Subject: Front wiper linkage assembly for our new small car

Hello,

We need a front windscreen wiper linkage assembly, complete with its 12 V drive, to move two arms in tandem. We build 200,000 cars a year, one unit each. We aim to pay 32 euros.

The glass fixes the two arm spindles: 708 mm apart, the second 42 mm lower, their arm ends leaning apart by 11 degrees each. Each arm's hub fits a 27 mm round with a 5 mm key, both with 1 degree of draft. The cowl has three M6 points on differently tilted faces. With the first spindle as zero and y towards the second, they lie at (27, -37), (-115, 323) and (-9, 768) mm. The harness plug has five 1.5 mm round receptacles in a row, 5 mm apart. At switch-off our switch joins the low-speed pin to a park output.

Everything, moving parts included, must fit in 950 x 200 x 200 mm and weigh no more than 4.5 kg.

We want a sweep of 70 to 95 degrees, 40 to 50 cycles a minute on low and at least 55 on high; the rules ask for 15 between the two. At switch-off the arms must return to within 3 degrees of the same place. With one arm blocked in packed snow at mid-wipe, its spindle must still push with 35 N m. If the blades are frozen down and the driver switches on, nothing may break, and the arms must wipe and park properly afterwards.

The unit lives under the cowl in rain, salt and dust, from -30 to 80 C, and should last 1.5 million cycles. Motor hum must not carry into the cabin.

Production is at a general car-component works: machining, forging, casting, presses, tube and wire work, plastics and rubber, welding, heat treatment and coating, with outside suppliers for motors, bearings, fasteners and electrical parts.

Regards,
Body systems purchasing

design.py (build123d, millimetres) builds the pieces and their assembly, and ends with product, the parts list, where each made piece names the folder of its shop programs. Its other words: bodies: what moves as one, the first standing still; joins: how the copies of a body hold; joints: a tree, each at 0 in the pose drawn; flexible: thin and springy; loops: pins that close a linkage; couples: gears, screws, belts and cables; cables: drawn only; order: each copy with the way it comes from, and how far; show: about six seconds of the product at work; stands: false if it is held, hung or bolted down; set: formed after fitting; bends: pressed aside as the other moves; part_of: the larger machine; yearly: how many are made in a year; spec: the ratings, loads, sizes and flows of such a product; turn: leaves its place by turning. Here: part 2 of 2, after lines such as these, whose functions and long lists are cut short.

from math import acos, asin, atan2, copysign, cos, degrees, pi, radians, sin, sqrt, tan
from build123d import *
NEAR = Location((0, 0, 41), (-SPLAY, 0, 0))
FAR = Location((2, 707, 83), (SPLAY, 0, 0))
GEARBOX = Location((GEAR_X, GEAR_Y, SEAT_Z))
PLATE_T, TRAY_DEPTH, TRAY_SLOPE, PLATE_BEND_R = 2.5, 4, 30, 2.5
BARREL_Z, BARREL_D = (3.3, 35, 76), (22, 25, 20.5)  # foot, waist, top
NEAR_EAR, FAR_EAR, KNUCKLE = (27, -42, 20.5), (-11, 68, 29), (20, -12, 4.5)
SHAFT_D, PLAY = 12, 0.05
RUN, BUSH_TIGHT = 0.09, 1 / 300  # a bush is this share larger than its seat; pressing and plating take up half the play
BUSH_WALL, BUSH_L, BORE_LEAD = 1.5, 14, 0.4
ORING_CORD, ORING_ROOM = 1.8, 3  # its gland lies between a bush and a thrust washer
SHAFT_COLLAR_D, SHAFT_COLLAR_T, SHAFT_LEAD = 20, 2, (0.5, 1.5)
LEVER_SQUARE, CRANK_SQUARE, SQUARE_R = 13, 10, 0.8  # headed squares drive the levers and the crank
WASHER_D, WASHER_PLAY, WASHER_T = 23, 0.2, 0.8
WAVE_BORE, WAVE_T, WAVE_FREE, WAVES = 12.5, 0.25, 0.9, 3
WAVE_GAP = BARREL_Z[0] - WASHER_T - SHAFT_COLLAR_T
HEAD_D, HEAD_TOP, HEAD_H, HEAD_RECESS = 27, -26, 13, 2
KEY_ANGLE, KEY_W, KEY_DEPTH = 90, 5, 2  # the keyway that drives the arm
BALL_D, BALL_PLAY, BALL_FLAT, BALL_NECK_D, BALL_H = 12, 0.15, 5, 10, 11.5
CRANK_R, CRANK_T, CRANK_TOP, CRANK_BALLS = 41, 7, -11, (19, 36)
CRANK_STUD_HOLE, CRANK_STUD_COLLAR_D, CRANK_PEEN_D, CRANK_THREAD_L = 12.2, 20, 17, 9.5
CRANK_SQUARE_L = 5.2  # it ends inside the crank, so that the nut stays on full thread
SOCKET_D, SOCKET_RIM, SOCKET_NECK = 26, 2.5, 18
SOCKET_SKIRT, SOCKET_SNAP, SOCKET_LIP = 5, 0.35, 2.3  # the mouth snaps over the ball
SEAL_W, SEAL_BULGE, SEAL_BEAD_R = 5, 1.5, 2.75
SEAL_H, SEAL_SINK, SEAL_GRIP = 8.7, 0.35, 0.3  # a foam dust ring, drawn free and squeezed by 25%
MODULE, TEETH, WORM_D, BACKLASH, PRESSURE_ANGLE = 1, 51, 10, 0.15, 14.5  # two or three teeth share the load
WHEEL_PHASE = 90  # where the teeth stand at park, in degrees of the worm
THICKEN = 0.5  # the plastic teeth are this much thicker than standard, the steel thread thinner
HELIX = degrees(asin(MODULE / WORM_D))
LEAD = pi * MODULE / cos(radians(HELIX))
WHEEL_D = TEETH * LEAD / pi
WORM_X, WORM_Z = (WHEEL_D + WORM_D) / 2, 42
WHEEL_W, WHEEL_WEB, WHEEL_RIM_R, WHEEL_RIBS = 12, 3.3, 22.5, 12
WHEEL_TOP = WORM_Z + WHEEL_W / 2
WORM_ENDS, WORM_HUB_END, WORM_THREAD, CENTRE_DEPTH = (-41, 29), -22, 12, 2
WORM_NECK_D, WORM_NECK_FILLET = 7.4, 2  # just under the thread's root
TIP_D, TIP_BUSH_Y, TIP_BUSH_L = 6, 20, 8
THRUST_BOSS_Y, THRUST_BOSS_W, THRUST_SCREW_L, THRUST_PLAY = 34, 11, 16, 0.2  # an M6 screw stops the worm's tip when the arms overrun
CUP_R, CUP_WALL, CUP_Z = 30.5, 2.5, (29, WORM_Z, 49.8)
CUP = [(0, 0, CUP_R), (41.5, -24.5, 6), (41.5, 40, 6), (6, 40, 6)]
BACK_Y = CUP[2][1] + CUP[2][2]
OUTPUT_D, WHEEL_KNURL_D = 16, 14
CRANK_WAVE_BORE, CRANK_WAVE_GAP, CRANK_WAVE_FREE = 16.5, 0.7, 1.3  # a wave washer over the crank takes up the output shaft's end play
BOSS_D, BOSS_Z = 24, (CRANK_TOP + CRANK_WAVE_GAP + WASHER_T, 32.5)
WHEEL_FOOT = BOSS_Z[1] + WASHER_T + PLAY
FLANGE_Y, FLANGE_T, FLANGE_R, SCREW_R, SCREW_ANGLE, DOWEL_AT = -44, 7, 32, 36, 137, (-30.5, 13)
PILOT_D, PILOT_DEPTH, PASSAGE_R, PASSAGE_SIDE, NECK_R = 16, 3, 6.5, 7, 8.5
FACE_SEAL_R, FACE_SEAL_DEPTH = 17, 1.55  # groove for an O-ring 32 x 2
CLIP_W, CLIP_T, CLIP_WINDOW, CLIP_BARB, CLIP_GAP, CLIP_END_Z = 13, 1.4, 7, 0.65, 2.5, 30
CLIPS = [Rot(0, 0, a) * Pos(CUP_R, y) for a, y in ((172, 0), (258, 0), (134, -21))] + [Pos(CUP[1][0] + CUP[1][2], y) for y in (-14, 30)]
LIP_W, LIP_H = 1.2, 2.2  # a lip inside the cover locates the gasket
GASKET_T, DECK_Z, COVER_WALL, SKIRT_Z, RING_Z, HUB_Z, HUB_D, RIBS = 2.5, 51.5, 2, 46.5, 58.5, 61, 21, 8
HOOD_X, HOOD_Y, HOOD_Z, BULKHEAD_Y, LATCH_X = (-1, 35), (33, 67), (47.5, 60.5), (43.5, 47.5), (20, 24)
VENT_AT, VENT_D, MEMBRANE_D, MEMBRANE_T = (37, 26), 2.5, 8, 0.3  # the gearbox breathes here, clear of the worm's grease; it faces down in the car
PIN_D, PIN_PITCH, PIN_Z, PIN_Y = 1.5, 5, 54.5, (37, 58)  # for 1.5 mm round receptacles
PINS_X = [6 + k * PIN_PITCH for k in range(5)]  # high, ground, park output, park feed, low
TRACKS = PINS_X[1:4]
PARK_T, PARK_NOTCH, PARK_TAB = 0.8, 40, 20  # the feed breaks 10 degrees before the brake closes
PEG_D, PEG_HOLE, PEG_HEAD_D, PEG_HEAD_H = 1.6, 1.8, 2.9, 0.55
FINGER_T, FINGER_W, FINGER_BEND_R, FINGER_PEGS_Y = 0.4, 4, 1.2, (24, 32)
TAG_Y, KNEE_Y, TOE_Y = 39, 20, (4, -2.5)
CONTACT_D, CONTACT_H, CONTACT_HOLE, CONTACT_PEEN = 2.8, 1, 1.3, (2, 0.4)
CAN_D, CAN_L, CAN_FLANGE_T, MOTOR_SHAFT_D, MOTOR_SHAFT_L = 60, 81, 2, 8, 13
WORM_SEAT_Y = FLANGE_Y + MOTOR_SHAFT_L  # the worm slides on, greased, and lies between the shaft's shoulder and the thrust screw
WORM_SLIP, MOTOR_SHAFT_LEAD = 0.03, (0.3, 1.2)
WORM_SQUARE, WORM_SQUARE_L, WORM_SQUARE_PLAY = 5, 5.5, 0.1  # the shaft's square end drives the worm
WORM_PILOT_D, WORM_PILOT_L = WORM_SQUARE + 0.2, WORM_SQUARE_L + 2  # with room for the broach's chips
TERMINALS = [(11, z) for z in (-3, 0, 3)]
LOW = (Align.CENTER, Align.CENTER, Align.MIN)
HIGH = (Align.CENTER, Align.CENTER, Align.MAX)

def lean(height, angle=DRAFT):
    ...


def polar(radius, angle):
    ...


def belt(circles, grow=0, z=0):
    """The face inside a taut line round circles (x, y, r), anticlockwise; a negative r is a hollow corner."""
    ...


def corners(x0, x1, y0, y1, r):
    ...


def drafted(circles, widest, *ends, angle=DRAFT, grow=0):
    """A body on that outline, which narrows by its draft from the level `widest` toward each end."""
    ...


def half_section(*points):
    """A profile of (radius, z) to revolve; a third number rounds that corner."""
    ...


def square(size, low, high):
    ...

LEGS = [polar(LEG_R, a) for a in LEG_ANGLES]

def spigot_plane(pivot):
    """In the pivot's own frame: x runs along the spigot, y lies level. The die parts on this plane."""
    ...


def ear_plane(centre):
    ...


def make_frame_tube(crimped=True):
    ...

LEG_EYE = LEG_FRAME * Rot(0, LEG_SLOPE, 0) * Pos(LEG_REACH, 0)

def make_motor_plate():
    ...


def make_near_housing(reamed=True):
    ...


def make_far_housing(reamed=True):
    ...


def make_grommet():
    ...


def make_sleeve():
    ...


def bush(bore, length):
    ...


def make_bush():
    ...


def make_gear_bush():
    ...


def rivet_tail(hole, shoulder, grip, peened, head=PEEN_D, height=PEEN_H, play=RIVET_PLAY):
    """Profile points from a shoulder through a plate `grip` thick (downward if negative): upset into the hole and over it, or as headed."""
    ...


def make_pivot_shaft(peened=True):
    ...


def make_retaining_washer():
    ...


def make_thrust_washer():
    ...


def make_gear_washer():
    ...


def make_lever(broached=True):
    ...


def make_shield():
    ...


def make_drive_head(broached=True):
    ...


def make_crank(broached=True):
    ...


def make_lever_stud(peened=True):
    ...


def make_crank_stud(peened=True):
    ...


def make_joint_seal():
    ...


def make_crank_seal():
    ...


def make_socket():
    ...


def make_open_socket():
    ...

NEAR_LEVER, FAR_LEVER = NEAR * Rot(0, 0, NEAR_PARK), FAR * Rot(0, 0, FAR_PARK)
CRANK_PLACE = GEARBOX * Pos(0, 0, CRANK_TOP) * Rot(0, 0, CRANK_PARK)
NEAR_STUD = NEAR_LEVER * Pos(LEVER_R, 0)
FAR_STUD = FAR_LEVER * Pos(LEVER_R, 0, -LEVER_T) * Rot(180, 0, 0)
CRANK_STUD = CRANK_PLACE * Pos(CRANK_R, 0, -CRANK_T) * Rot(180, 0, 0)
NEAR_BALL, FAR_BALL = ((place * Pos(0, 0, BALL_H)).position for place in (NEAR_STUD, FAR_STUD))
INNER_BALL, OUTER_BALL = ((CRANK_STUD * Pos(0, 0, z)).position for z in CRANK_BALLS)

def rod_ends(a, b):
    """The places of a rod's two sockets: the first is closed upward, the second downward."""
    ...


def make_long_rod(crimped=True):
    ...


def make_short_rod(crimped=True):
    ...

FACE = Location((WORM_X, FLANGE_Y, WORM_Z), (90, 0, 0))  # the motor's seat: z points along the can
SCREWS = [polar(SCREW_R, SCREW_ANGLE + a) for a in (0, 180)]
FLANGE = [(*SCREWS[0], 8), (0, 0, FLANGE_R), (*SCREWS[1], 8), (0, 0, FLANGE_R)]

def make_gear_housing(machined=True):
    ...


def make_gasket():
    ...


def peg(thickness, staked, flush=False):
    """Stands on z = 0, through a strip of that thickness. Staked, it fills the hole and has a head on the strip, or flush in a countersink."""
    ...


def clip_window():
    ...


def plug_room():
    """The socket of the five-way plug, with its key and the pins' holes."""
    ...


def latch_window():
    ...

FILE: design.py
def make_gear_cover(staked=True):
    top, w, hub, edge = DECK_Z + COVER_WALL, COVER_WALL, HUB_D / 2, CUP_R + 1.3
    with BuildPart() as ribs:
        with PolarLocations(0, RIBS):
            add(drafted(corners(hub - 1.5, edge - 0.6, -1.1, 1.1, 0.3), top, HUB_Z, angle=1))
        revolve(half_section((0, top), (edge, top), (edge, RING_Z - 3), (hub, HUB_Z - 0.3), (0, HUB_Z - 0.3)), Axis.Z, mode=Mode.INTERSECT)
    round_side = half_section((HOOD_X[0] - 0.1, DECK_Z - 9), (HOOD_X[1] + 1, DECK_Z - 9), (HOOD_X[1] + 1, HOOD_Z[1]), (HOOD_X[0] - 0.1, HOOD_Z[1], 7))
    with BuildPart() as cover:
        add(drafted(CUP, DECK_Z, SKIRT_Z, top, grow=w + 0.3))
        add(drafted(corners(*HOOD_X, BACK_Y + 1, HOOD_Y[1], 1.5), DECK_Z, HOOD_Z[0]))
        add(drafted(corners(*HOOD_X, *HOOD_Y, 1.5), DECK_Z, HOOD_Z[1] + 1) & Solid.extrude(round_side, (0, 99, 0)))
        add(drafted(CUP, SKIRT_Z, DECK_Z, grow=0.1), mode=Mode.SUBTRACT)
        add(drafted(CUP, DECK_Z, DECK_Z - LIP_H, grow=-CUP_WALL - 0.3) - drafted(CUP, DECK_Z - LIP_H, DECK_Z, grow=-CUP_WALL - 0.3 - LIP_W))
        revolve(half_section((edge - w, top), (edge, top), (edge - 0.2, RING_Z), (edge - w + 0.2, RING_Z)), Axis.Z)
        revolve(half_section((0, top), (hub + 0.2, top), (hub, HUB_Z), (4.1, HUB_Z), (4, HUB_Z - 1), (0, HUB_Z - 1)), Axis.Z)
        add(ribs.part)
        add(drafted([(0, 0, hub - w + 0.2)], DECK_Z, HUB_Z - 2.7), mode=Mode.SUBTRACT)
        add(drafted(corners(PINS_X[0] - 2.5, HOOD_X[1] - w, HOOD_Y[0] + w, BULKHEAD_Y[0], 1), DECK_Z - LIP_H, HOOD_Z[1] - 3), mode=Mode.SUBTRACT)
        add([plug_room(), latch_window(), drafted([(*VENT_AT, VENT_D / 2)], top, DECK_Z)], mode=Mode.SUBTRACT)
        add(drafted(corners(WORM_X - 9.5, WORM_X + 22, -CUP_R - 9, 6 - CUP_R, 1), SKIRT_Z - 1, DECK_Z), mode=Mode.SUBTRACT)  # clears the worm's neck
        with Locations(*CLIPS):
            add(drafted(corners(-3, 6, -CLIP_W / 2 - 1.5, CLIP_W / 2 + 1.5, 1), SKIRT_Z - 1, DECK_Z), mode=Mode.SUBTRACT)
            add(drafted(corners(-1, CLIP_GAP - 0.1 + CLIP_T, -CLIP_W / 2, CLIP_W / 2, 0.5), DECK_Z, top))
            add(drafted(corners(CLIP_GAP - 0.1, CLIP_GAP - 0.1 + CLIP_T, -CLIP_W / 2, CLIP_W / 2, 0.4), DECK_Z, CLIP_END_Z, angle=0.55))
            add([clip_window(), drafted(corners(0, 9, -CLIP_WINDOW / 2, CLIP_WINDOW / 2, 0.5), CLIP_END_Z, WORM_Z - 5)], mode=Mode.SUBTRACT)
        with Locations(*[Location((x, y, DECK_Z), (180, 0, 0)) for x in TRACKS for y in FINGER_PEGS_Y]):
            add(peg(FINGER_T, staked))
    return cover.part


def output_shaft_profile(stock=0, thread=8, seat=CRANK_SQUARE - 1):
    """seat: the round that the crank's square is formed on."""
    journal, step, end = (OUTPUT_D - RUN) / 2 + stock, CRANK_TOP - CRANK_SQUARE_L, CRANK_TOP - CRANK_T - CRANK_THREAD_L
    return [(0, end), (thread / 2 - 0.6, end), (thread / 2, end + 1), (thread / 2, step), (seat / 2, step), (seat / 2, CRANK_TOP),
            (journal, CRANK_TOP), (journal, WHEEL_FOOT), (WHEEL_KNURL_D / 2, WHEEL_FOOT), (WHEEL_KNURL_D / 2, WHEEL_TOP), (0, WHEEL_TOP)]


def make_output_shaft():
    with BuildPart() as shaft:
        revolve(half_section(*output_shaft_profile()), Axis.Z)
        add(square(CRANK_SQUARE, CRANK_TOP - CRANK_SQUARE_L, CRANK_TOP))
    return shaft.part


def wheel_outline():
    """Involute teeth, with a gap on +x."""
    pressure = atan2(tan(radians(PRESSURE_ANGLE)), cos(radians(HELIX)))
    base, root, tip = WHEEL_D / 2 * cos(pressure), WHEEL_D / 2 - 1.25 * MODULE, WHEEL_D / 2 + MODULE
    involute = lambda a: tan(a) - a
    half_gap = lambda r: degrees((LEAD / 2 - THICKEN) / WHEEL_D + involute(acos(base / r)) - involute(pressure))
    flank = lambda middle, side: [polar(r, middle + side * half_gap(r)) for r in (base + 0.05, WHEEL_D / 2, tip)][::side]
    with BuildSketch() as outline:
        with BuildLine():
            for middle in (k * 360 / TEETH for k in range(TEETH)):
                falling, rising = flank(middle, -1), flank(middle, 1)
                ThreePointArc(falling)
                ThreePointArc(falling[-1], polar(root, middle), rising[0])
                ThreePointArc(rising)
                Polyline(rising[-1], polar(tip, middle + 180 / TEETH), flank(middle + 360 / TEETH, -1)[0])
        make_face()
    return outline.face()


def sector(inner, outer, angle):
    return Face(Wire.make_polygon([(0, 0), polar(2 * outer, -angle / 2), polar(2 * outer, angle / 2)])) & (belt([(0, 0, outer)]) - belt([(0, 0, inner)]))


def park_outline():
    """The outer track is broken at park; the inner one is a tab that lies well within that break."""
    inner, middle, outer = TRACKS
    with BuildSketch() as outline:
        Circle(outer + 2)
        Circle((inner + middle) / 2, mode=Mode.SUBTRACT)
        add(sector((middle + outer) / 2, outer + 3, PARK_NOTCH), mode=Mode.SUBTRACT)
        add(sector(inner - 2.2, middle, PARK_TAB))
        fillet(outline.vertices().filter_by(lambda v: abs(v.Y) > 0.1), 0.6)
    return outline.face()


PARK_PEGS = [polar(sum(TRACKS[1:]) / 2, a) for a in (60, 180, 300)]


def make_worm_wheel(hobbed=True, staked=True):
    low, hub, twist = WHEEL_TOP - WHEEL_W, WHEEL_KNURL_D / 2 + 3.3, degrees(WHEEL_W * tan(radians(HELIX)) / (WHEEL_D / 2))
    with BuildPart() as pockets:
        revolve(half_section((hub, low), (WHEEL_RIM_R, low), (WHEEL_RIM_R - 0.2, WHEEL_TOP - WHEEL_WEB, 1), (hub + 0.2, WHEEL_TOP - WHEEL_WEB, 1)), Axis.Z)
        with PolarLocations(0, WHEEL_RIBS):
            add(drafted(corners(5, WHEEL_D / 2, -1, 1, 0.5), WHEEL_TOP, low, angle=1), mode=Mode.SUBTRACT)
    with BuildPart() as wheel:
        if hobbed:
            add(Location((0, 0, low), WHEEL_PHASE / TEETH - twist / 2) * Solid.extrude_linear_with_rotation(wheel_outline(), (0, 0, 0), (0, 0, WHEEL_W), twist))
        else:
            add(drafted([(0, 0, WHEEL_D / 2 + MODULE)], WHEEL_TOP, low, angle=0.6))
        add(drafted([(0, 0, hub)], low, WHEEL_FOOT))
        add([pockets.part, make_output_shaft()], mode=Mode.SUBTRACT)
        with BuildSketch(Plane.XY.offset(WHEEL_TOP)):
            add(park_outline())
            offset(amount=0.15)
        extrude(amount=PARK_T, dir=(0, 0, -1), mode=Mode.SUBTRACT)
        with Locations(*[(x, y, WHEEL_TOP - PARK_T) for x, y in PARK_PEGS]):
            add(peg(PARK_T, staked, flush=True))
    return wheel.part


def make_park_plate():
    with BuildPart() as plate:
        extrude(park_outline(), PARK_T, dir=(0, 0, 1))
        with Locations(*[(x, y, PARK_T) for x, y in PARK_PEGS]):
            CounterSinkHole(PEG_HOLE / 2, PEG_HEAD_D / 2, counter_sink_angle=90)
    return plate.part


def finger_line():
    """The strip's middle, as (y, z): solder tag, root, spring, and the toe that carries the contact."""
    root, toe = DECK_Z - FINGER_T / 2, WHEEL_TOP + CONTACT_H + FINGER_T / 2
    return [(TAG_Y, PIN_Z + 2.3), (TAG_Y, root), (KNEE_Y, root), *((y, toe) for y in TOE_Y)]


def make_park_finger():
    with BuildPart() as finger:
        with BuildSketch(Plane.YZ):
            with BuildLine():
                FilletPolyline(finger_line(), radius=FINGER_BEND_R + FINGER_T / 2)
            trace(line_width=FINGER_T)
        extrude(amount=FINGER_W / 2, both=True)
        with Locations(*[(0, y, DECK_Z) for y in FINGER_PEGS_Y], Location((0, TAG_Y, PIN_Z), (90, 0, 0))):
            Cylinder(PEG_HOLE / 2, 2, mode=Mode.SUBTRACT)
        with Locations((0, 0, WHEEL_TOP + CONTACT_H)):
            Cylinder(CONTACT_HOLE / 2, 2, mode=Mode.SUBTRACT)
    return finger.part


def contact_profile(peened=True):
    r = CONTACT_D / 2
    return [(0, 0), (r / 3, 0), (r, CONTACT_H / 3), (r, CONTACT_H), *rivet_tail(CONTACT_HOLE, CONTACT_H, FINGER_T, peened, *CONTACT_PEEN, play=0.1)]


def make_contact_rivet(peened=True):
    with BuildPart() as rivet:
        revolve(half_section(*contact_profile(peened)), Axis.Z)
    return rivet.part


def pin_profile():
    r, collar = PIN_D / 2, BULKHEAD_Y[1]
    return [(0, PIN_Y[0]), (r - 0.2, PIN_Y[0]), (r, PIN_Y[0] + 0.4), (r, collar), (r + 0.6, collar), (r + 0.6, collar + 0.8), (r, collar + 0.8), (r, PIN_Y[1] - 0.8), (r - 0.35, PIN_Y[1]), (0, PIN_Y[1])]


def make_connector_pin():
    with BuildPart() as pin:
        revolve(half_section(*pin_profile()), Axis.Z)
    return pin.part


WORM_ROOT_R, WORM_TIP_R = WORM_D / 2 - 1.25 * MODULE, WORM_D / 2 + MODULE
GROOVE_W = LEAD / 2 + THICKEN + BACKLASH - 2 * lean(1.25 * MODULE, PRESSURE_ANGLE)

def make_worm():
    (start, end), r, neck, tip = WORM_ENDS, WORM_TIP_R, WORM_NECK_D / 2, (TIP_D - RUN) / 2
    bore, pilot, floor, cone, blend = MOTOR_SHAFT_D / 2, WORM_PILOT_D / 2, WORM_SEAT_Y + WORM_PILOT_L, r - neck, WORM_NECK_FILLET
    flare = GROOVE_W / 2 + lean(r + 0.2 - WORM_ROOT_R, PRESSURE_ANGLE)
    section = half_section((WORM_ROOT_R, -GROOVE_W / 2), (r + 0.2, -flare), (r + 0.2, flare), (WORM_ROOT_R, GROOVE_W / 2))
    turn = Solid.sweep(section, Edge.make_helix(LEAD, LEAD, WORM_D / 2), is_frenet=True)
    with BuildPart() as worm:
        revolve(half_section((0, floor + lean(pilot, 20)), (pilot, floor), (pilot, WORM_SEAT_Y), (bore, WORM_SEAT_Y), (bore, start), (r, start), (r, WORM_HUB_END),
                             (neck, WORM_HUB_END + cone, blend), (neck, -WORM_THREAD - cone, blend), (r, -WORM_THREAD), (r, WORM_THREAD), (neck, WORM_THREAD + cone, blend),
                             (neck, TIP_BUSH_Y - 1), (tip, TIP_BUSH_Y - 1), (tip, end - 0.5), (tip - 0.5, end), (lean(CENTRE_DEPTH, 30), end), (0, end - CENTRE_DEPTH)), Axis.Z)
        add(square(WORM_SQUARE, WORM_SEAT_Y, WORM_SEAT_Y + WORM_SQUARE_L), mode=Mode.SUBTRACT)
        for k in range(-5, 5):
            add(Pos(0, 0, k * LEAD) * turn, mode=Mode.SUBTRACT)
    return worm.part


def make_tip_bush():
    return bush(TIP_D, TIP_BUSH_L)

# ---------------------------------------------------------------- bought parts

def make_motor():
    r, end, pilot = CAN_D / 2, CAN_L, (PILOT_D - 0.03) / 2
    with BuildPart() as motor:
        extrude(belt(FLANGE, -0.5), CAN_FLANGE_T, dir=(0, 0, 1))
        revolve(half_section((0, -2), (pilot, -2), (pilot, 1), (r, 1), (r, end, 5), (17.8, end), (17.3, end + 3.5, 1.5), (13.8, end + 3.5), (13, end + 8, 2.5), (9.7, end + 8),
                             (9.3, end + 12.5, 3), (3.8, end + 15), (3.4, end + 17.5, 1.5), (0, end + 17.5)), Axis.Z)
        with Locations(*SCREWS):
            Hole(2.75)
        with Locations(DOWEL_AT):
            Hole(1.8)
        with Locations((0, 0, -2)):
            Cylinder(MOTOR_SHAFT_D / 2 + PLAY, 40, align=LOW, mode=Mode.SUBTRACT)
        with Locations(*TERMINALS):
            Cylinder(0.8, 6, align=HIGH)
    return motor.part


def make_motor_shaft():
    r, shoulder, inner_end = (MOTOR_SHAFT_D - WORM_SLIP) / 2, -MOTOR_SHAFT_L, 37.9
    with BuildPart() as shaft:
        revolve(half_section((0, shoulder), (r - MOTOR_SHAFT_LEAD[0], shoulder), (r, shoulder + MOTOR_SHAFT_LEAD[1]), (r, inner_end), (0, inner_end)), Axis.Z)
        add(square(WORM_SQUARE - WORM_SQUARE_PLAY, shoulder - WORM_SQUARE_L + 0.5, shoulder))
        chamfer(shaft.faces().sort_by(Axis.Z)[0].edges(), 0.5)
    return shaft.part


def make_can_screw():
    with BuildPart() as screw:
        revolve(half_section((0, -8), (2.5, -8), (2.5, 0), (4.75, 0), (4.75, 3.7, 2), (0, 3.7)), Axis.Z)
        with BuildSketch(Plane.XY.offset(3.7)):
            RegularPolygon(2.2, 6)
        extrude(amount=-2, mode=Mode.SUBTRACT)
    return screw.part


def make_gearbox_screw():
    with BuildPart() as screw:
        with BuildSketch():
            RegularPolygon(5, 6, major_radius=False)
        extrude(amount=4)
        Cylinder(3, 16, align=HIGH)
    return screw.part


def make_crank_nut():
    with BuildPart() as nut:
        with BuildSketch():
            RegularPolygon(6.5, 6, major_radius=False)
        extrude(amount=8)
        revolve(half_section((0, 0), (8.95, 0), (8.95, 1.2), (6, 2.4), (0, 2.4)), Axis.Z)
        Hole(4)
    return nut.part


def make_thrust_screw():
    with BuildPart() as screw:
        Cylinder(3, THRUST_SCREW_L, align=HIGH)
        chamfer(screw.edges().sort_by(Axis.Z)[0], 1)
        with BuildSketch():
            RegularPolygon(1.5, 6, major_radius=False)
        extrude(amount=-3.5, mode=Mode.SUBTRACT)
    return screw.part


def wave_spring(bore, outside, gap):
    """As fitted: pressed down from its free height to the gap."""
    rise = (gap - WAVE_T) / 2
    rim = lambda d: Edge.make_spline([(*polar(d / 2, a), rise * (1 + cos(radians(WAVES * a)))) for a in range(0, 360, 15)], periodic=True)
    with BuildPart() as spring:
        add(Solid.extrude(Face.make_surface_from_curves(rim(bore), rim(outside)), (0, 0, WAVE_T)))
    return spring.part


def make_wave_washer():
    return wave_spring(WAVE_BORE, SHAFT_COLLAR_D, WAVE_GAP)


def make_crank_wave_washer():
    return wave_spring(CRANK_WAVE_BORE, BOSS_D, CRANK_WAVE_GAP)


def make_vent_membrane():
    with BuildPart() as membrane:
        Cylinder(MEMBRANE_D / 2, MEMBRANE_T, align=HIGH)
    return membrane.part


def o_ring(bore, cord):
    with BuildPart() as ring:
        Torus((bore + cord) / 2, cord / 2)
    return ring.part


def make_o_ring():
    return o_ring(SHAFT_D, ORING_CORD)


def make_shaft_seal():
    return o_ring(OUTPUT_D, ORING_CORD)


def make_motor_seal():
    return o_ring(2 * FACE_SEAL_R - 2, 2)


EYES = [NEAR * ear_plane(NEAR_EAR).location, FAR * ear_plane(FAR_EAR).location, LEG_EYE]
LEVERS, MOTOR, FLIP, ALONG_Y = (NEAR_LEVER, FAR_LEVER), GEARBOX * FACE, Rot(180, 0, 0), Rot(-90, 0, 0)
LONG_ENDS, SHORT_ENDS = rod_ends(NEAR_BALL, OUTER_BALL), rod_ends(INNER_BALL, FAR_BALL)
SEAL_SEATS = [(NEAR_STUD, BALL_H - SEAL_SINK), (FAR_STUD, BALL_H - SEAL_SINK), *((CRANK_STUD, z) for z in CRANK_BALLS[::-1])]
SEALS = [place * Pos(0, 0, z - (SOCKET_SKIRT + BALL_H + SEAL_H) / 2 + SEAL_BEAD_R) for place, z in SEAL_SEATS]
THRUST_SCREW = GEARBOX * Pos(WORM_X, WORM_ENDS[1] + THRUST_PLAY + THRUST_SCREW_L, WORM_Z) * ALONG_Y

if __name__ == "__main__":
    grommet, sleeve, plain_bush, pivot_seal, wave_washer = make_grommet(), make_sleeve(), make_bush(), make_o_ring(), make_wave_washer()
    shaft, retainer, lever, shield, head = make_pivot_shaft(), make_retaining_washer(), make_lever(), make_shield(), make_drive_head()
    lever_stud, seal, closed_socket, finger, pin = make_lever_stud(), make_joint_seal(), make_socket(), make_park_finger(), make_connector_pin()
    can_screw, gearbox_screw, thrust_washer, contact = make_can_screw(), make_gearbox_screw(), make_thrust_washer(), make_contact_rivet()
    gear_bush, gear_washer = make_gear_bush(), make_gear_washer()
    assembly = Compound(children=[
        make_frame_tube(),  # Frame tube-1
        make_motor_plate(),  # Motor plate-1
        NEAR * make_near_housing(),  # Near housing-1
        FAR * make_far_housing(),  # Far housing-1
        *[eye * grommet for eye in EYES],  # Grommet
        *[eye * sleeve for eye in EYES],  # Sleeve
        *[place * Pos(0, 0, z) * plain_bush for place in (NEAR, FAR) for z in (BARREL_Z[0] + ORING_ROOM, BARREL_Z[2] - BUSH_L)],  # Bush
        *[place * Pos(0, 0, BARREL_Z[0] + ORING_ROOM / 2) * pivot_seal for place in (NEAR, FAR)],  # O-ring
        *[place * Pos(0, 0, BARREL_Z[0] - WASHER_T) * thrust_washer for place in (NEAR, FAR)],  # Thrust washer
        *[place * Pos(0, 0, SHAFT_COLLAR_T) * wave_washer for place in LEVERS],  # Wave washer
        *[place * shaft for place in LEVERS],  # Pivot shaft
        *[place * Pos(0, 0, BARREL_Z[2] + PLAY) * retainer for place in LEVERS],  # Retaining washer
        *[place * lever for place in LEVERS],  # Lever
        *[place * shield for place in LEVERS],  # Shield
        *[place * Location((0, 0, HEAD_TOP), KEY_ANGLE) * head for place in LEVERS],  # Drive head
        *[place * lever_stud for place in (NEAR_STUD, FAR_STUD)],  # Lever stud
        CRANK_PLACE * make_crank(),  # Crank-1
        CRANK_PLACE * make_crank_wave_washer(),  # Crank wave washer-1
        CRANK_STUD * make_crank_stud(),  # Crank stud-1
        CRANK_PLACE * Pos(0, 0, -CRANK_T) * FLIP * make_crank_nut(),  # Crank nut-1
        *[place * seal for place in SEALS[:3]],  # Joint seal
        SEALS[3] * make_crank_seal(),  # Crank seal-1
        *[place * closed_socket for place in (*LONG_ENDS, SHORT_ENDS[1])],  # Socket
        SHORT_ENDS[0] * FLIP * make_open_socket(),  # Open socket-1
        LONG_ENDS[0] * Location((SOCKET_NECK, 0, 0), (0, 90, 0)) * make_long_rod(),  # Long rod-1
        SHORT_ENDS[0] * Location((SOCKET_NECK, 0, 0), (0, 90, 0)) * make_short_rod(),  # Short rod-1
        GEARBOX * make_gear_housing(),  # Gear housing-1
        *[GEARBOX * Pos(x, y, -PLATE_T) * FLIP * gearbox_screw for x, y in LEGS],  # Gearbox screw
        GEARBOX * make_output_shaft(),  # Output shaft-1
        *[GEARBOX * Pos(0, 0, z) * gear_bush for z in (BOSS_Z[0] + ORING_ROOM, BOSS_Z[1] - BUSH_L)],  # Gear bush
        *[GEARBOX * Pos(0, 0, z) * gear_washer for z in (BOSS_Z[0] - WASHER_T, BOSS_Z[1])],  # Gear washer
        GEARBOX * Pos(0, 0, BOSS_Z[0] + ORING_ROOM / 2) * make_shaft_seal(),  # Shaft seal-1
        GEARBOX * make_worm_wheel(),  # Worm wheel-1
        GEARBOX * Pos(0, 0, WHEEL_TOP - PARK_T) * make_park_plate(),  # Park plate-1
        GEARBOX * Pos(WORM_X, 0, WORM_Z) * ALONG_Y * Rot(0, 0, -WHEEL_PHASE) * make_worm(),  # Worm-1
        GEARBOX * Pos(WORM_X, TIP_BUSH_Y, WORM_Z) * ALONG_Y * make_tip_bush(),  # Tip bush-1
        THRUST_SCREW * make_thrust_screw(),  # Thrust screw-1
        MOTOR * Pos(0, 0, -FACE_SEAL_DEPTH / 2) * make_motor_seal(),  # Motor seal-1
        MOTOR * make_motor(),  # Motor-1
        MOTOR * make_motor_shaft(),  # Motor shaft-1
        *[MOTOR * Pos(x, y, CAN_FLANGE_T) * can_screw for x, y in SCREWS],  # Can screw
        GEARBOX * Pos(0, 0, (CUP_Z[2] + DECK_Z - GASKET_T) / 2) * make_gasket(),  # Gasket-1
        GEARBOX * make_gear_cover(),  # Gear cover-1
        GEARBOX * Pos(*VENT_AT, DECK_Z) * make_vent_membrane(),  # Vent membrane-1
        *[GEARBOX * Pos(x, 0) * finger for x in TRACKS],  # Park finger
        *[GEARBOX * Pos(x, 0, WHEEL_TOP) * contact for x in TRACKS],  # Contact rivet
        *[GEARBOX * Pos(x, 0, PIN_Z) * ALONG_Y * pin for x in PINS_X],  # Connector pin
    ])

MOTOR_UNIT = "two-speed DC wiper motor 12 V 50 W, 2300 and 3300 rpm, 1.1 N m stalled, 60 x 100, with thermal breaker, ball bearing for 1.2 kN of thrust and 8 mm shaft with a 5 mm square end"
LOCK = "with thread lock patch DIN 267-27"
MADE = {
    "Frame tube": ("mild steel S235", "black paint"), "Motor plate": ("structural steel S355", "black paint"),
    "Near housing": ("aluminium A380", "#202022 paint"), "Far housing": ("aluminium A380", "#202022 paint"),
    "Grommet": ("rubber EPDM", "black rubber"), "Sleeve": ("cold-heading steel C10C", "zinc steel"),
    "Bush": ("sintered bronze", "bronze"), "Gear bush": ("sintered bronze", "bronze"), "Tip bush": ("sintered bronze", "bronze"),  # oil filled
    "Pivot shaft": ("bolt steel 23MnB4", "zinc steel"), "Retaining washer": ("steel DC01", "zinc steel"),
    "Thrust washer": ("steel DC01", "zinc steel"), "Gear washer": ("steel DC01", "zinc steel"),
    "Lever": ("structural steel S355", "zinc steel"), "Crank": ("structural steel S355", "zinc steel"),
    "Shield": ("PP", "black plastic"), "Drive head": ("zinc", "zinc"),
    "Lever stud": ("bolt steel 23MnB4", "zinc steel"), "Crank stud": ("bolt steel 23MnB4", "zinc steel"),
    "Joint seal": ("foam", "black rubber"), "Crank seal": ("foam", "black rubber"), "Gasket": ("foam", "black rubber"),  # closed-cell polyurethane
    "Socket": ("acetal (POM)", "#5c2e26 plastic"), "Open socket": ("acetal (POM)", "#5c2e26 plastic"),
    "Long rod": ("mild steel S235", "zinc steel"), "Short rod": ("mild steel S235", "zinc steel"),
    "Gear housing": ("aluminium A380", "aluminium"), "Gear cover": ("PA6-GF30", "black plastic"),
    "Output shaft": ("bolt steel 23MnB4", "zinc steel"), "Worm wheel": ("acetal (POM)", "white plastic"), "Worm": ("steel C45", "steel"),
    "Park plate": ("brass C260", "brass"), "Park finger": ("phosphor bronze", "bronze"), "Contact rivet": ("copper", "copper"), "Connector pin": ("brass C260", "tin"),
}
SET = ("Frame tube", "Pivot shaft", "Lever stud", "Crank stud", "Long rod", "Short rod", "Gear cover", "Worm wheel", "Contact rivet")

UP, DOWN = (0, 0, 1), (0, 0, -1)


def copies(name, *numbers):
    return [f"{name}-{n}" for n in numbers]


def axis_of(place, way=1):
    return place.z_axis.direction * way


def put(names, way, travel=30, **more):
    return {"put": [names] if isinstance(names, str) else names, "from": way, "travel": travel, **more}


def group(name, first, *steps):
    return {"group": name, "steps": [{"put": [first]}, *steps]}


def mount_steps(n):
    return [put(f"Grommet-{n}", axis_of(EYES[n - 1])), put(f"Sleeve-{n}", axis_of(EYES[n - 1], -1))]


def pivot_steps(n, side, place, stud_place):
    up, down = axis_of(place), axis_of(place, -1)
    return [group(f"{side} lever", f"Lever-{n}", put(f"Lever stud-{n}", axis_of(stud_place)), put(f"Joint seal-{n}", axis_of(stud_place))),
            group(f"{side} shaft", f"Pivot shaft-{n}", put(f"@{side} lever", down, 50), put(f"Shield-{n}", down, 60), put(f"Drive head-{n}", down), put(f"Wave washer-{n}", up, 90), put(f"Thrust washer-{n}", up, 90)),
            group(f"{side} pivot", f"{side.title()} housing-1", put(f"Bush-{2 * n - 1}", down), put(f"Bush-{2 * n}", up), put(f"O-ring-{n}", down), put(f"@{side} shaft", down, 100), put(f"Retaining washer-{n}", up), *mount_steps(n)),
            put(f"@{side} pivot", -(place * spigot_plane(place).location).x_axis.direction, 70)]


def pivot_body(n):
    return [f"{name}-{n}" for name in ("Pivot shaft", "Lever", "Lever stud", "Joint seal", "Shield", "Drive head", "Retaining washer")]


def lead(terminal, pin_x, lane):
    """A wire from the motor, beside the worm, over the thrust screw's boss and under the fingers, up to its connector pin."""
    x, z, level = WORM_X + terminal[0], WORM_Z + terminal[1], WORM_Z + THRUST_BOSS_W / 2 + 1.3
    end_y, end_z = (PIN_Y[0] - 1, DECK_Z - FINGER_T) if pin_x in TRACKS else (PIN_Y[0] + 1, PIN_Z - PIN_D / 2)
    route = [((x, FLANGE_Y + 6, z), (0, 1, 0)), ((x, lane - 10, z), (0, 1, 0)), ((x - 5, lane, level), (-1, 0, 0)), ((pin_x + 4, lane, level), (-1, 0, 0)), ((pin_x, end_y, end_z), UP)]
    return {"d": 1.9, "finish": "black rubber", "through": [["frame", GEARBOX.position + Vector(p), way] for p, way in route]}


product = {
    "name": "Windscreen wiper module",
    "yearly": 200000,
    "part_of": "car",
    "stands": False,  # it is bolted through its three sleeves to three differently tilted faces of the cowl
    "pieces": {
        **{name: {"folder": name.lower().replace(" ", "_"), "material": material, "finish": finish, "set": name in SET} for name, (material, finish) in MADE.items()},
        "Motor": {"bought": MOTOR_UNIT, "finish": "black paint", "material": "steel", "grams": 1100},
        "Motor shaft": {"bought": MOTOR_UNIT, "finish": "steel", "material": "steel"},
        "Can screw": {"bought": f"ISO7045 M5x8 {LOCK}"},
        "Gearbox screw": {"bought": f"ISO4017 M6x16 {LOCK}"},
        "Thrust screw": {"bought": f"ISO4026 M6x{THRUST_SCREW_L} {LOCK}"},  # backed off from the worm's tip; the patch holds and seals it
        "Crank nut": {"bought": "serrated flange nut DIN 6923 M8, class 8", "finish": "zinc steel", "material": "steel", "threads": [{"male": False, "d": 8, "pitch": 1.25, "from": [0, 0, 0], "to": [0, 0, 8]}]},
        "Wave washer": {"bought": f"bearing preload wave washer {WAVE_BORE} x {SHAFT_COLLAR_D} x {WAVE_T}, {WAVES} waves, {WAVE_FREE} free height", "finish": "stainless steel", "material": "stainless spring steel 301", "flexible": True},
        "Crank wave washer": {"bought": f"bearing preload wave washer {CRANK_WAVE_BORE} x {BOSS_D} x {WAVE_T}, {WAVES} waves, {CRANK_WAVE_FREE} free height", "finish": "stainless steel", "material": "stainless spring steel 301", "flexible": True},
        "Vent membrane": {"bought": f"self-adhesive breather membrane {MEMBRANE_D} x {MEMBRANE_T}, watertight and oil-repellent, on a PET carrier", "finish": "white plastic", "material": "PET"},
        "O-ring": {"bought": f"ORING {SHAFT_D}x{ORING_CORD}"},  # NBR, greased, squeezed 14%
        "Shaft seal": {"bought": f"ORING {OUTPUT_D}x{ORING_CORD}"},  # NBR, greased, squeezed 14%
        "Motor seal": {"bought": "ORING 32x2"},  # NBR, squeezed 22%
    },
    "bodies": {
        "frame": ["Frame tube-1"],
        "worm": ["Motor shaft-1", "Worm-1"],
        "crank": ["Output shaft-1", "Worm wheel-1", "Park plate-1", "Crank-1", "Crank nut-1", "Crank stud-1", "Crank seal-1", "Joint seal-3"],
        "long rod": ["Long rod-1", *copies("Socket", 1, 2)],
        "short rod": ["Short rod-1", "Open socket-1", "Socket-3"],
        "near pivot": pivot_body(1),
        "far pivot": pivot_body(2),
    },

    "joins": [
        ["Motor plate-1", "Frame tube-1", "weld"],  # MIG stitches along the cradle
        *[["Frame tube-1", f"{side} housing-1", "crimp"] for side in ("Near", "Far")],
        *[[f"Bush-{2 * n + k}", f"{name} housing-1", "press"] for n, name in enumerate(("Near", "Far")) for k in (1, 2)],
        *[[f"Gear bush-{n}", "Gear housing-1", "press"] for n in (1, 2)],
        *[[f"Sleeve-{n}", f"Grommet-{n}", "press"] for n in (1, 2, 3)],
        *[[f"{a}-{n}", f"{b}-{n}", how] for n in (1, 2) for a, b, how in (("Lever", "Pivot shaft", "press"), ("Pivot shaft", "Lever", "stake"), ("Drive head", "Pivot shaft", "press"), ("Pivot shaft", "Drive head", "stake"),
                                                                        ("Pivot shaft", "Retaining washer", "stake"), ("Lever stud", "Lever", "stake"))],
        ["Crank-1", "Output shaft-1", "press"], ["Crank stud-1", "Crank-1", "stake"],
        *[["Long rod-1", end, "crimp"] for end in copies("Socket", 1, 2)],
        *[["Short rod-1", end, "crimp"] for end in ("Open socket-1", "Socket-3")],
        ["Worm wheel-1", "Output shaft-1", "overmould"], ["Worm wheel-1", "Park plate-1", "stake"],
        ["Tip bush-1", "Gear housing-1", "press"], ["Gear cover-1", "Gear housing-1", "snap"],
        ["Vent membrane-1", "Gear cover-1", "glue"],  # by its own ring of acrylic adhesive, rated to 125 C
        *[["Gear cover-1", f"Park finger-{n}", "stake"] for n in (1, 2, 3)],
        *[[f"Contact rivet-{n}", f"Park finger-{n}", "stake"] for n in (1, 2, 3)],
        *[[f"Connector pin-{n}", "Gear cover-1", "press"] for n in range(1, 6)],
        *[[f"Connector pin-{n + 1}", f"Park finger-{n}", "solder"] for n in (1, 2, 3)],
    ],
    "joints": [
        # The pivots don't turn all round and have no stops: the rods rock them through 72 degrees
        # The sockets snap on their balls and can tilt further than the linkage asks (13 degrees at the far lever, 6 at the crank); no range is given
        {"name": "motor", "type": "hinge", "on": "frame", "moves": "worm", "at": MOTOR.position, "axis": (0, 1, 0)},
        {"name": "crank", "type": "hinge", "on": "frame", "moves": "crank", "at": GEARBOX.position, "axis": UP},
        *[{"name": name, "type": "hinge", "on": "frame", "moves": name, "at": place.position, "axis": axis_of(place)} for name, place in (("near pivot", NEAR), ("far pivot", FAR))],
        {"name": "long rod", "type": "ball", "on": "near pivot", "moves": "long rod", "at": NEAR_BALL, "axis": (0, 1, 0)},
        {"name": "short rod", "type": "ball", "on": "far pivot", "moves": "short rod", "at": FAR_BALL, "axis": (0, -1, 0)},
    ],
    "loops": [{"between": [name, "crank"], "type": "ball", "at": ball} for name, ball in (("long rod", OUTER_BALL), ("short rod", INNER_BALL))],
    "couples": [{"follows": "crank", "drive": "motor", "ratio": -1 / TEETH, "between": ["Worm wheel-1", "Worm-1"]}],
    "bends": [["Crank seal-1", "Open socket-1"], *[[f"Joint seal-{n}", end] for n, end in ((1, "Socket-1"), (2, "Socket-3"), (3, "Open socket-1"), (3, "Socket-2"))]],
    # High, ground and low, 0.75 mm2, soldered to the pins before the cover shuts. The car has the fuse and the switch.
    "cables": [lead(TERMINALS[2], PINS_X[0], 33), lead(TERMINALS[1], PINS_X[1], 36), lead(TERMINALS[0], PINS_X[4], 39)],

    "order": [
        {"put": ["Frame tube-1"]}, put("Motor plate-1", DOWN), *mount_steps(3),
        *pivot_steps(1, "near", NEAR, NEAR_STUD), *pivot_steps(2, "far", FAR, FAR_STUD),
        {"group": "motor", "steps": [{"put": ["Motor-1", "Motor shaft-1"]}, put("Worm-1", (0, 1, 0))]},
        group("wheel", "Output shaft-1", put("Worm wheel-1", UP), put("Park plate-1", UP)),  # the wheel is moulded round the knurl, not pushed on
        *[group(f"finger {n}", f"Park finger-{n}", put(f"Contact rivet-{n}", DOWN)) for n in (1, 2, 3)],
        group("cover", "Gear cover-1", put("Vent membrane-1", DOWN), *[put(f"@finger {n}", DOWN) for n in (1, 2, 3)], put(copies("Connector pin", *range(1, 6)), (0, 1, 0), 40)),
        group("gearbox", "Gear housing-1", put("Gear bush-1", DOWN), put("Gear bush-2", UP), put("Tip bush-1", (0, -1, 0), 80), put("Motor seal-1", (0, -1, 0)), put("@motor", (0, -1, 0), 80), put(copies("Can screw", 1, 2), (0, -1, 0), 100),
              put("Thrust screw-1", (0, 1, 0)), put("Gear washer-2", UP), put("@wheel", UP, 80, lead=pi * WHEEL_D / tan(radians(HELIX)), at=GEARBOX.position),
              put("Shaft seal-1", DOWN), put("Gasket-1", UP), put("@cover", UP, 40)),
        put("@gearbox", UP, 60), put(copies("Gearbox screw", 1, 2, 3), DOWN), put("Gear washer-1", DOWN), put("Crank wave washer-1", DOWN),
        group("crank", "Crank-1", put("Crank stud-1", DOWN), put("Crank seal-1", DOWN, 40)), put("@crank", DOWN), put("Crank nut-1", DOWN),
        group("short rod", "Short rod-1", put("Open socket-1", INNER_BALL - FAR_BALL, 40), put("Socket-3", FAR_BALL - INNER_BALL, 40)), put("@short rod", DOWN, 50), put("Joint seal-3", DOWN),
        group("long rod", "Long rod-1", put("Socket-1", NEAR_BALL - OUTER_BALL, 40), put("Socket-2", OUTER_BALL - NEAR_BALL, 40)),
        {"put": ["@long rod"], "turn": {"at": OUTER_BALL, "axis": (1, 0, 0), "angle": -4}, "path": [(0, 0, -13), (-80, 0, 0)]},
    ],
    # It runs the way in which the mesh pushes the worm toward the motor.
    "show": [{"move": {"motor": -4 * 360 * TEETH}, "seconds": 5.3, "steady": True}],
    # Stalled: 1.1 N m x 51 x 0.53 at the crank. A frozen arm that has wound up 6 degrees, 33 degrees of crank from park, takes 3 times that.
    "spec": {"volts": 12, "watts": 50, "size": [843, 176, 170], "grams": 3720,
             "loads": [{"joint": "crank", "newton_metres": 30}, *[{"joint": name, "newton_metres": 90} for name in ("near pivot", "far pivot")]]},
}
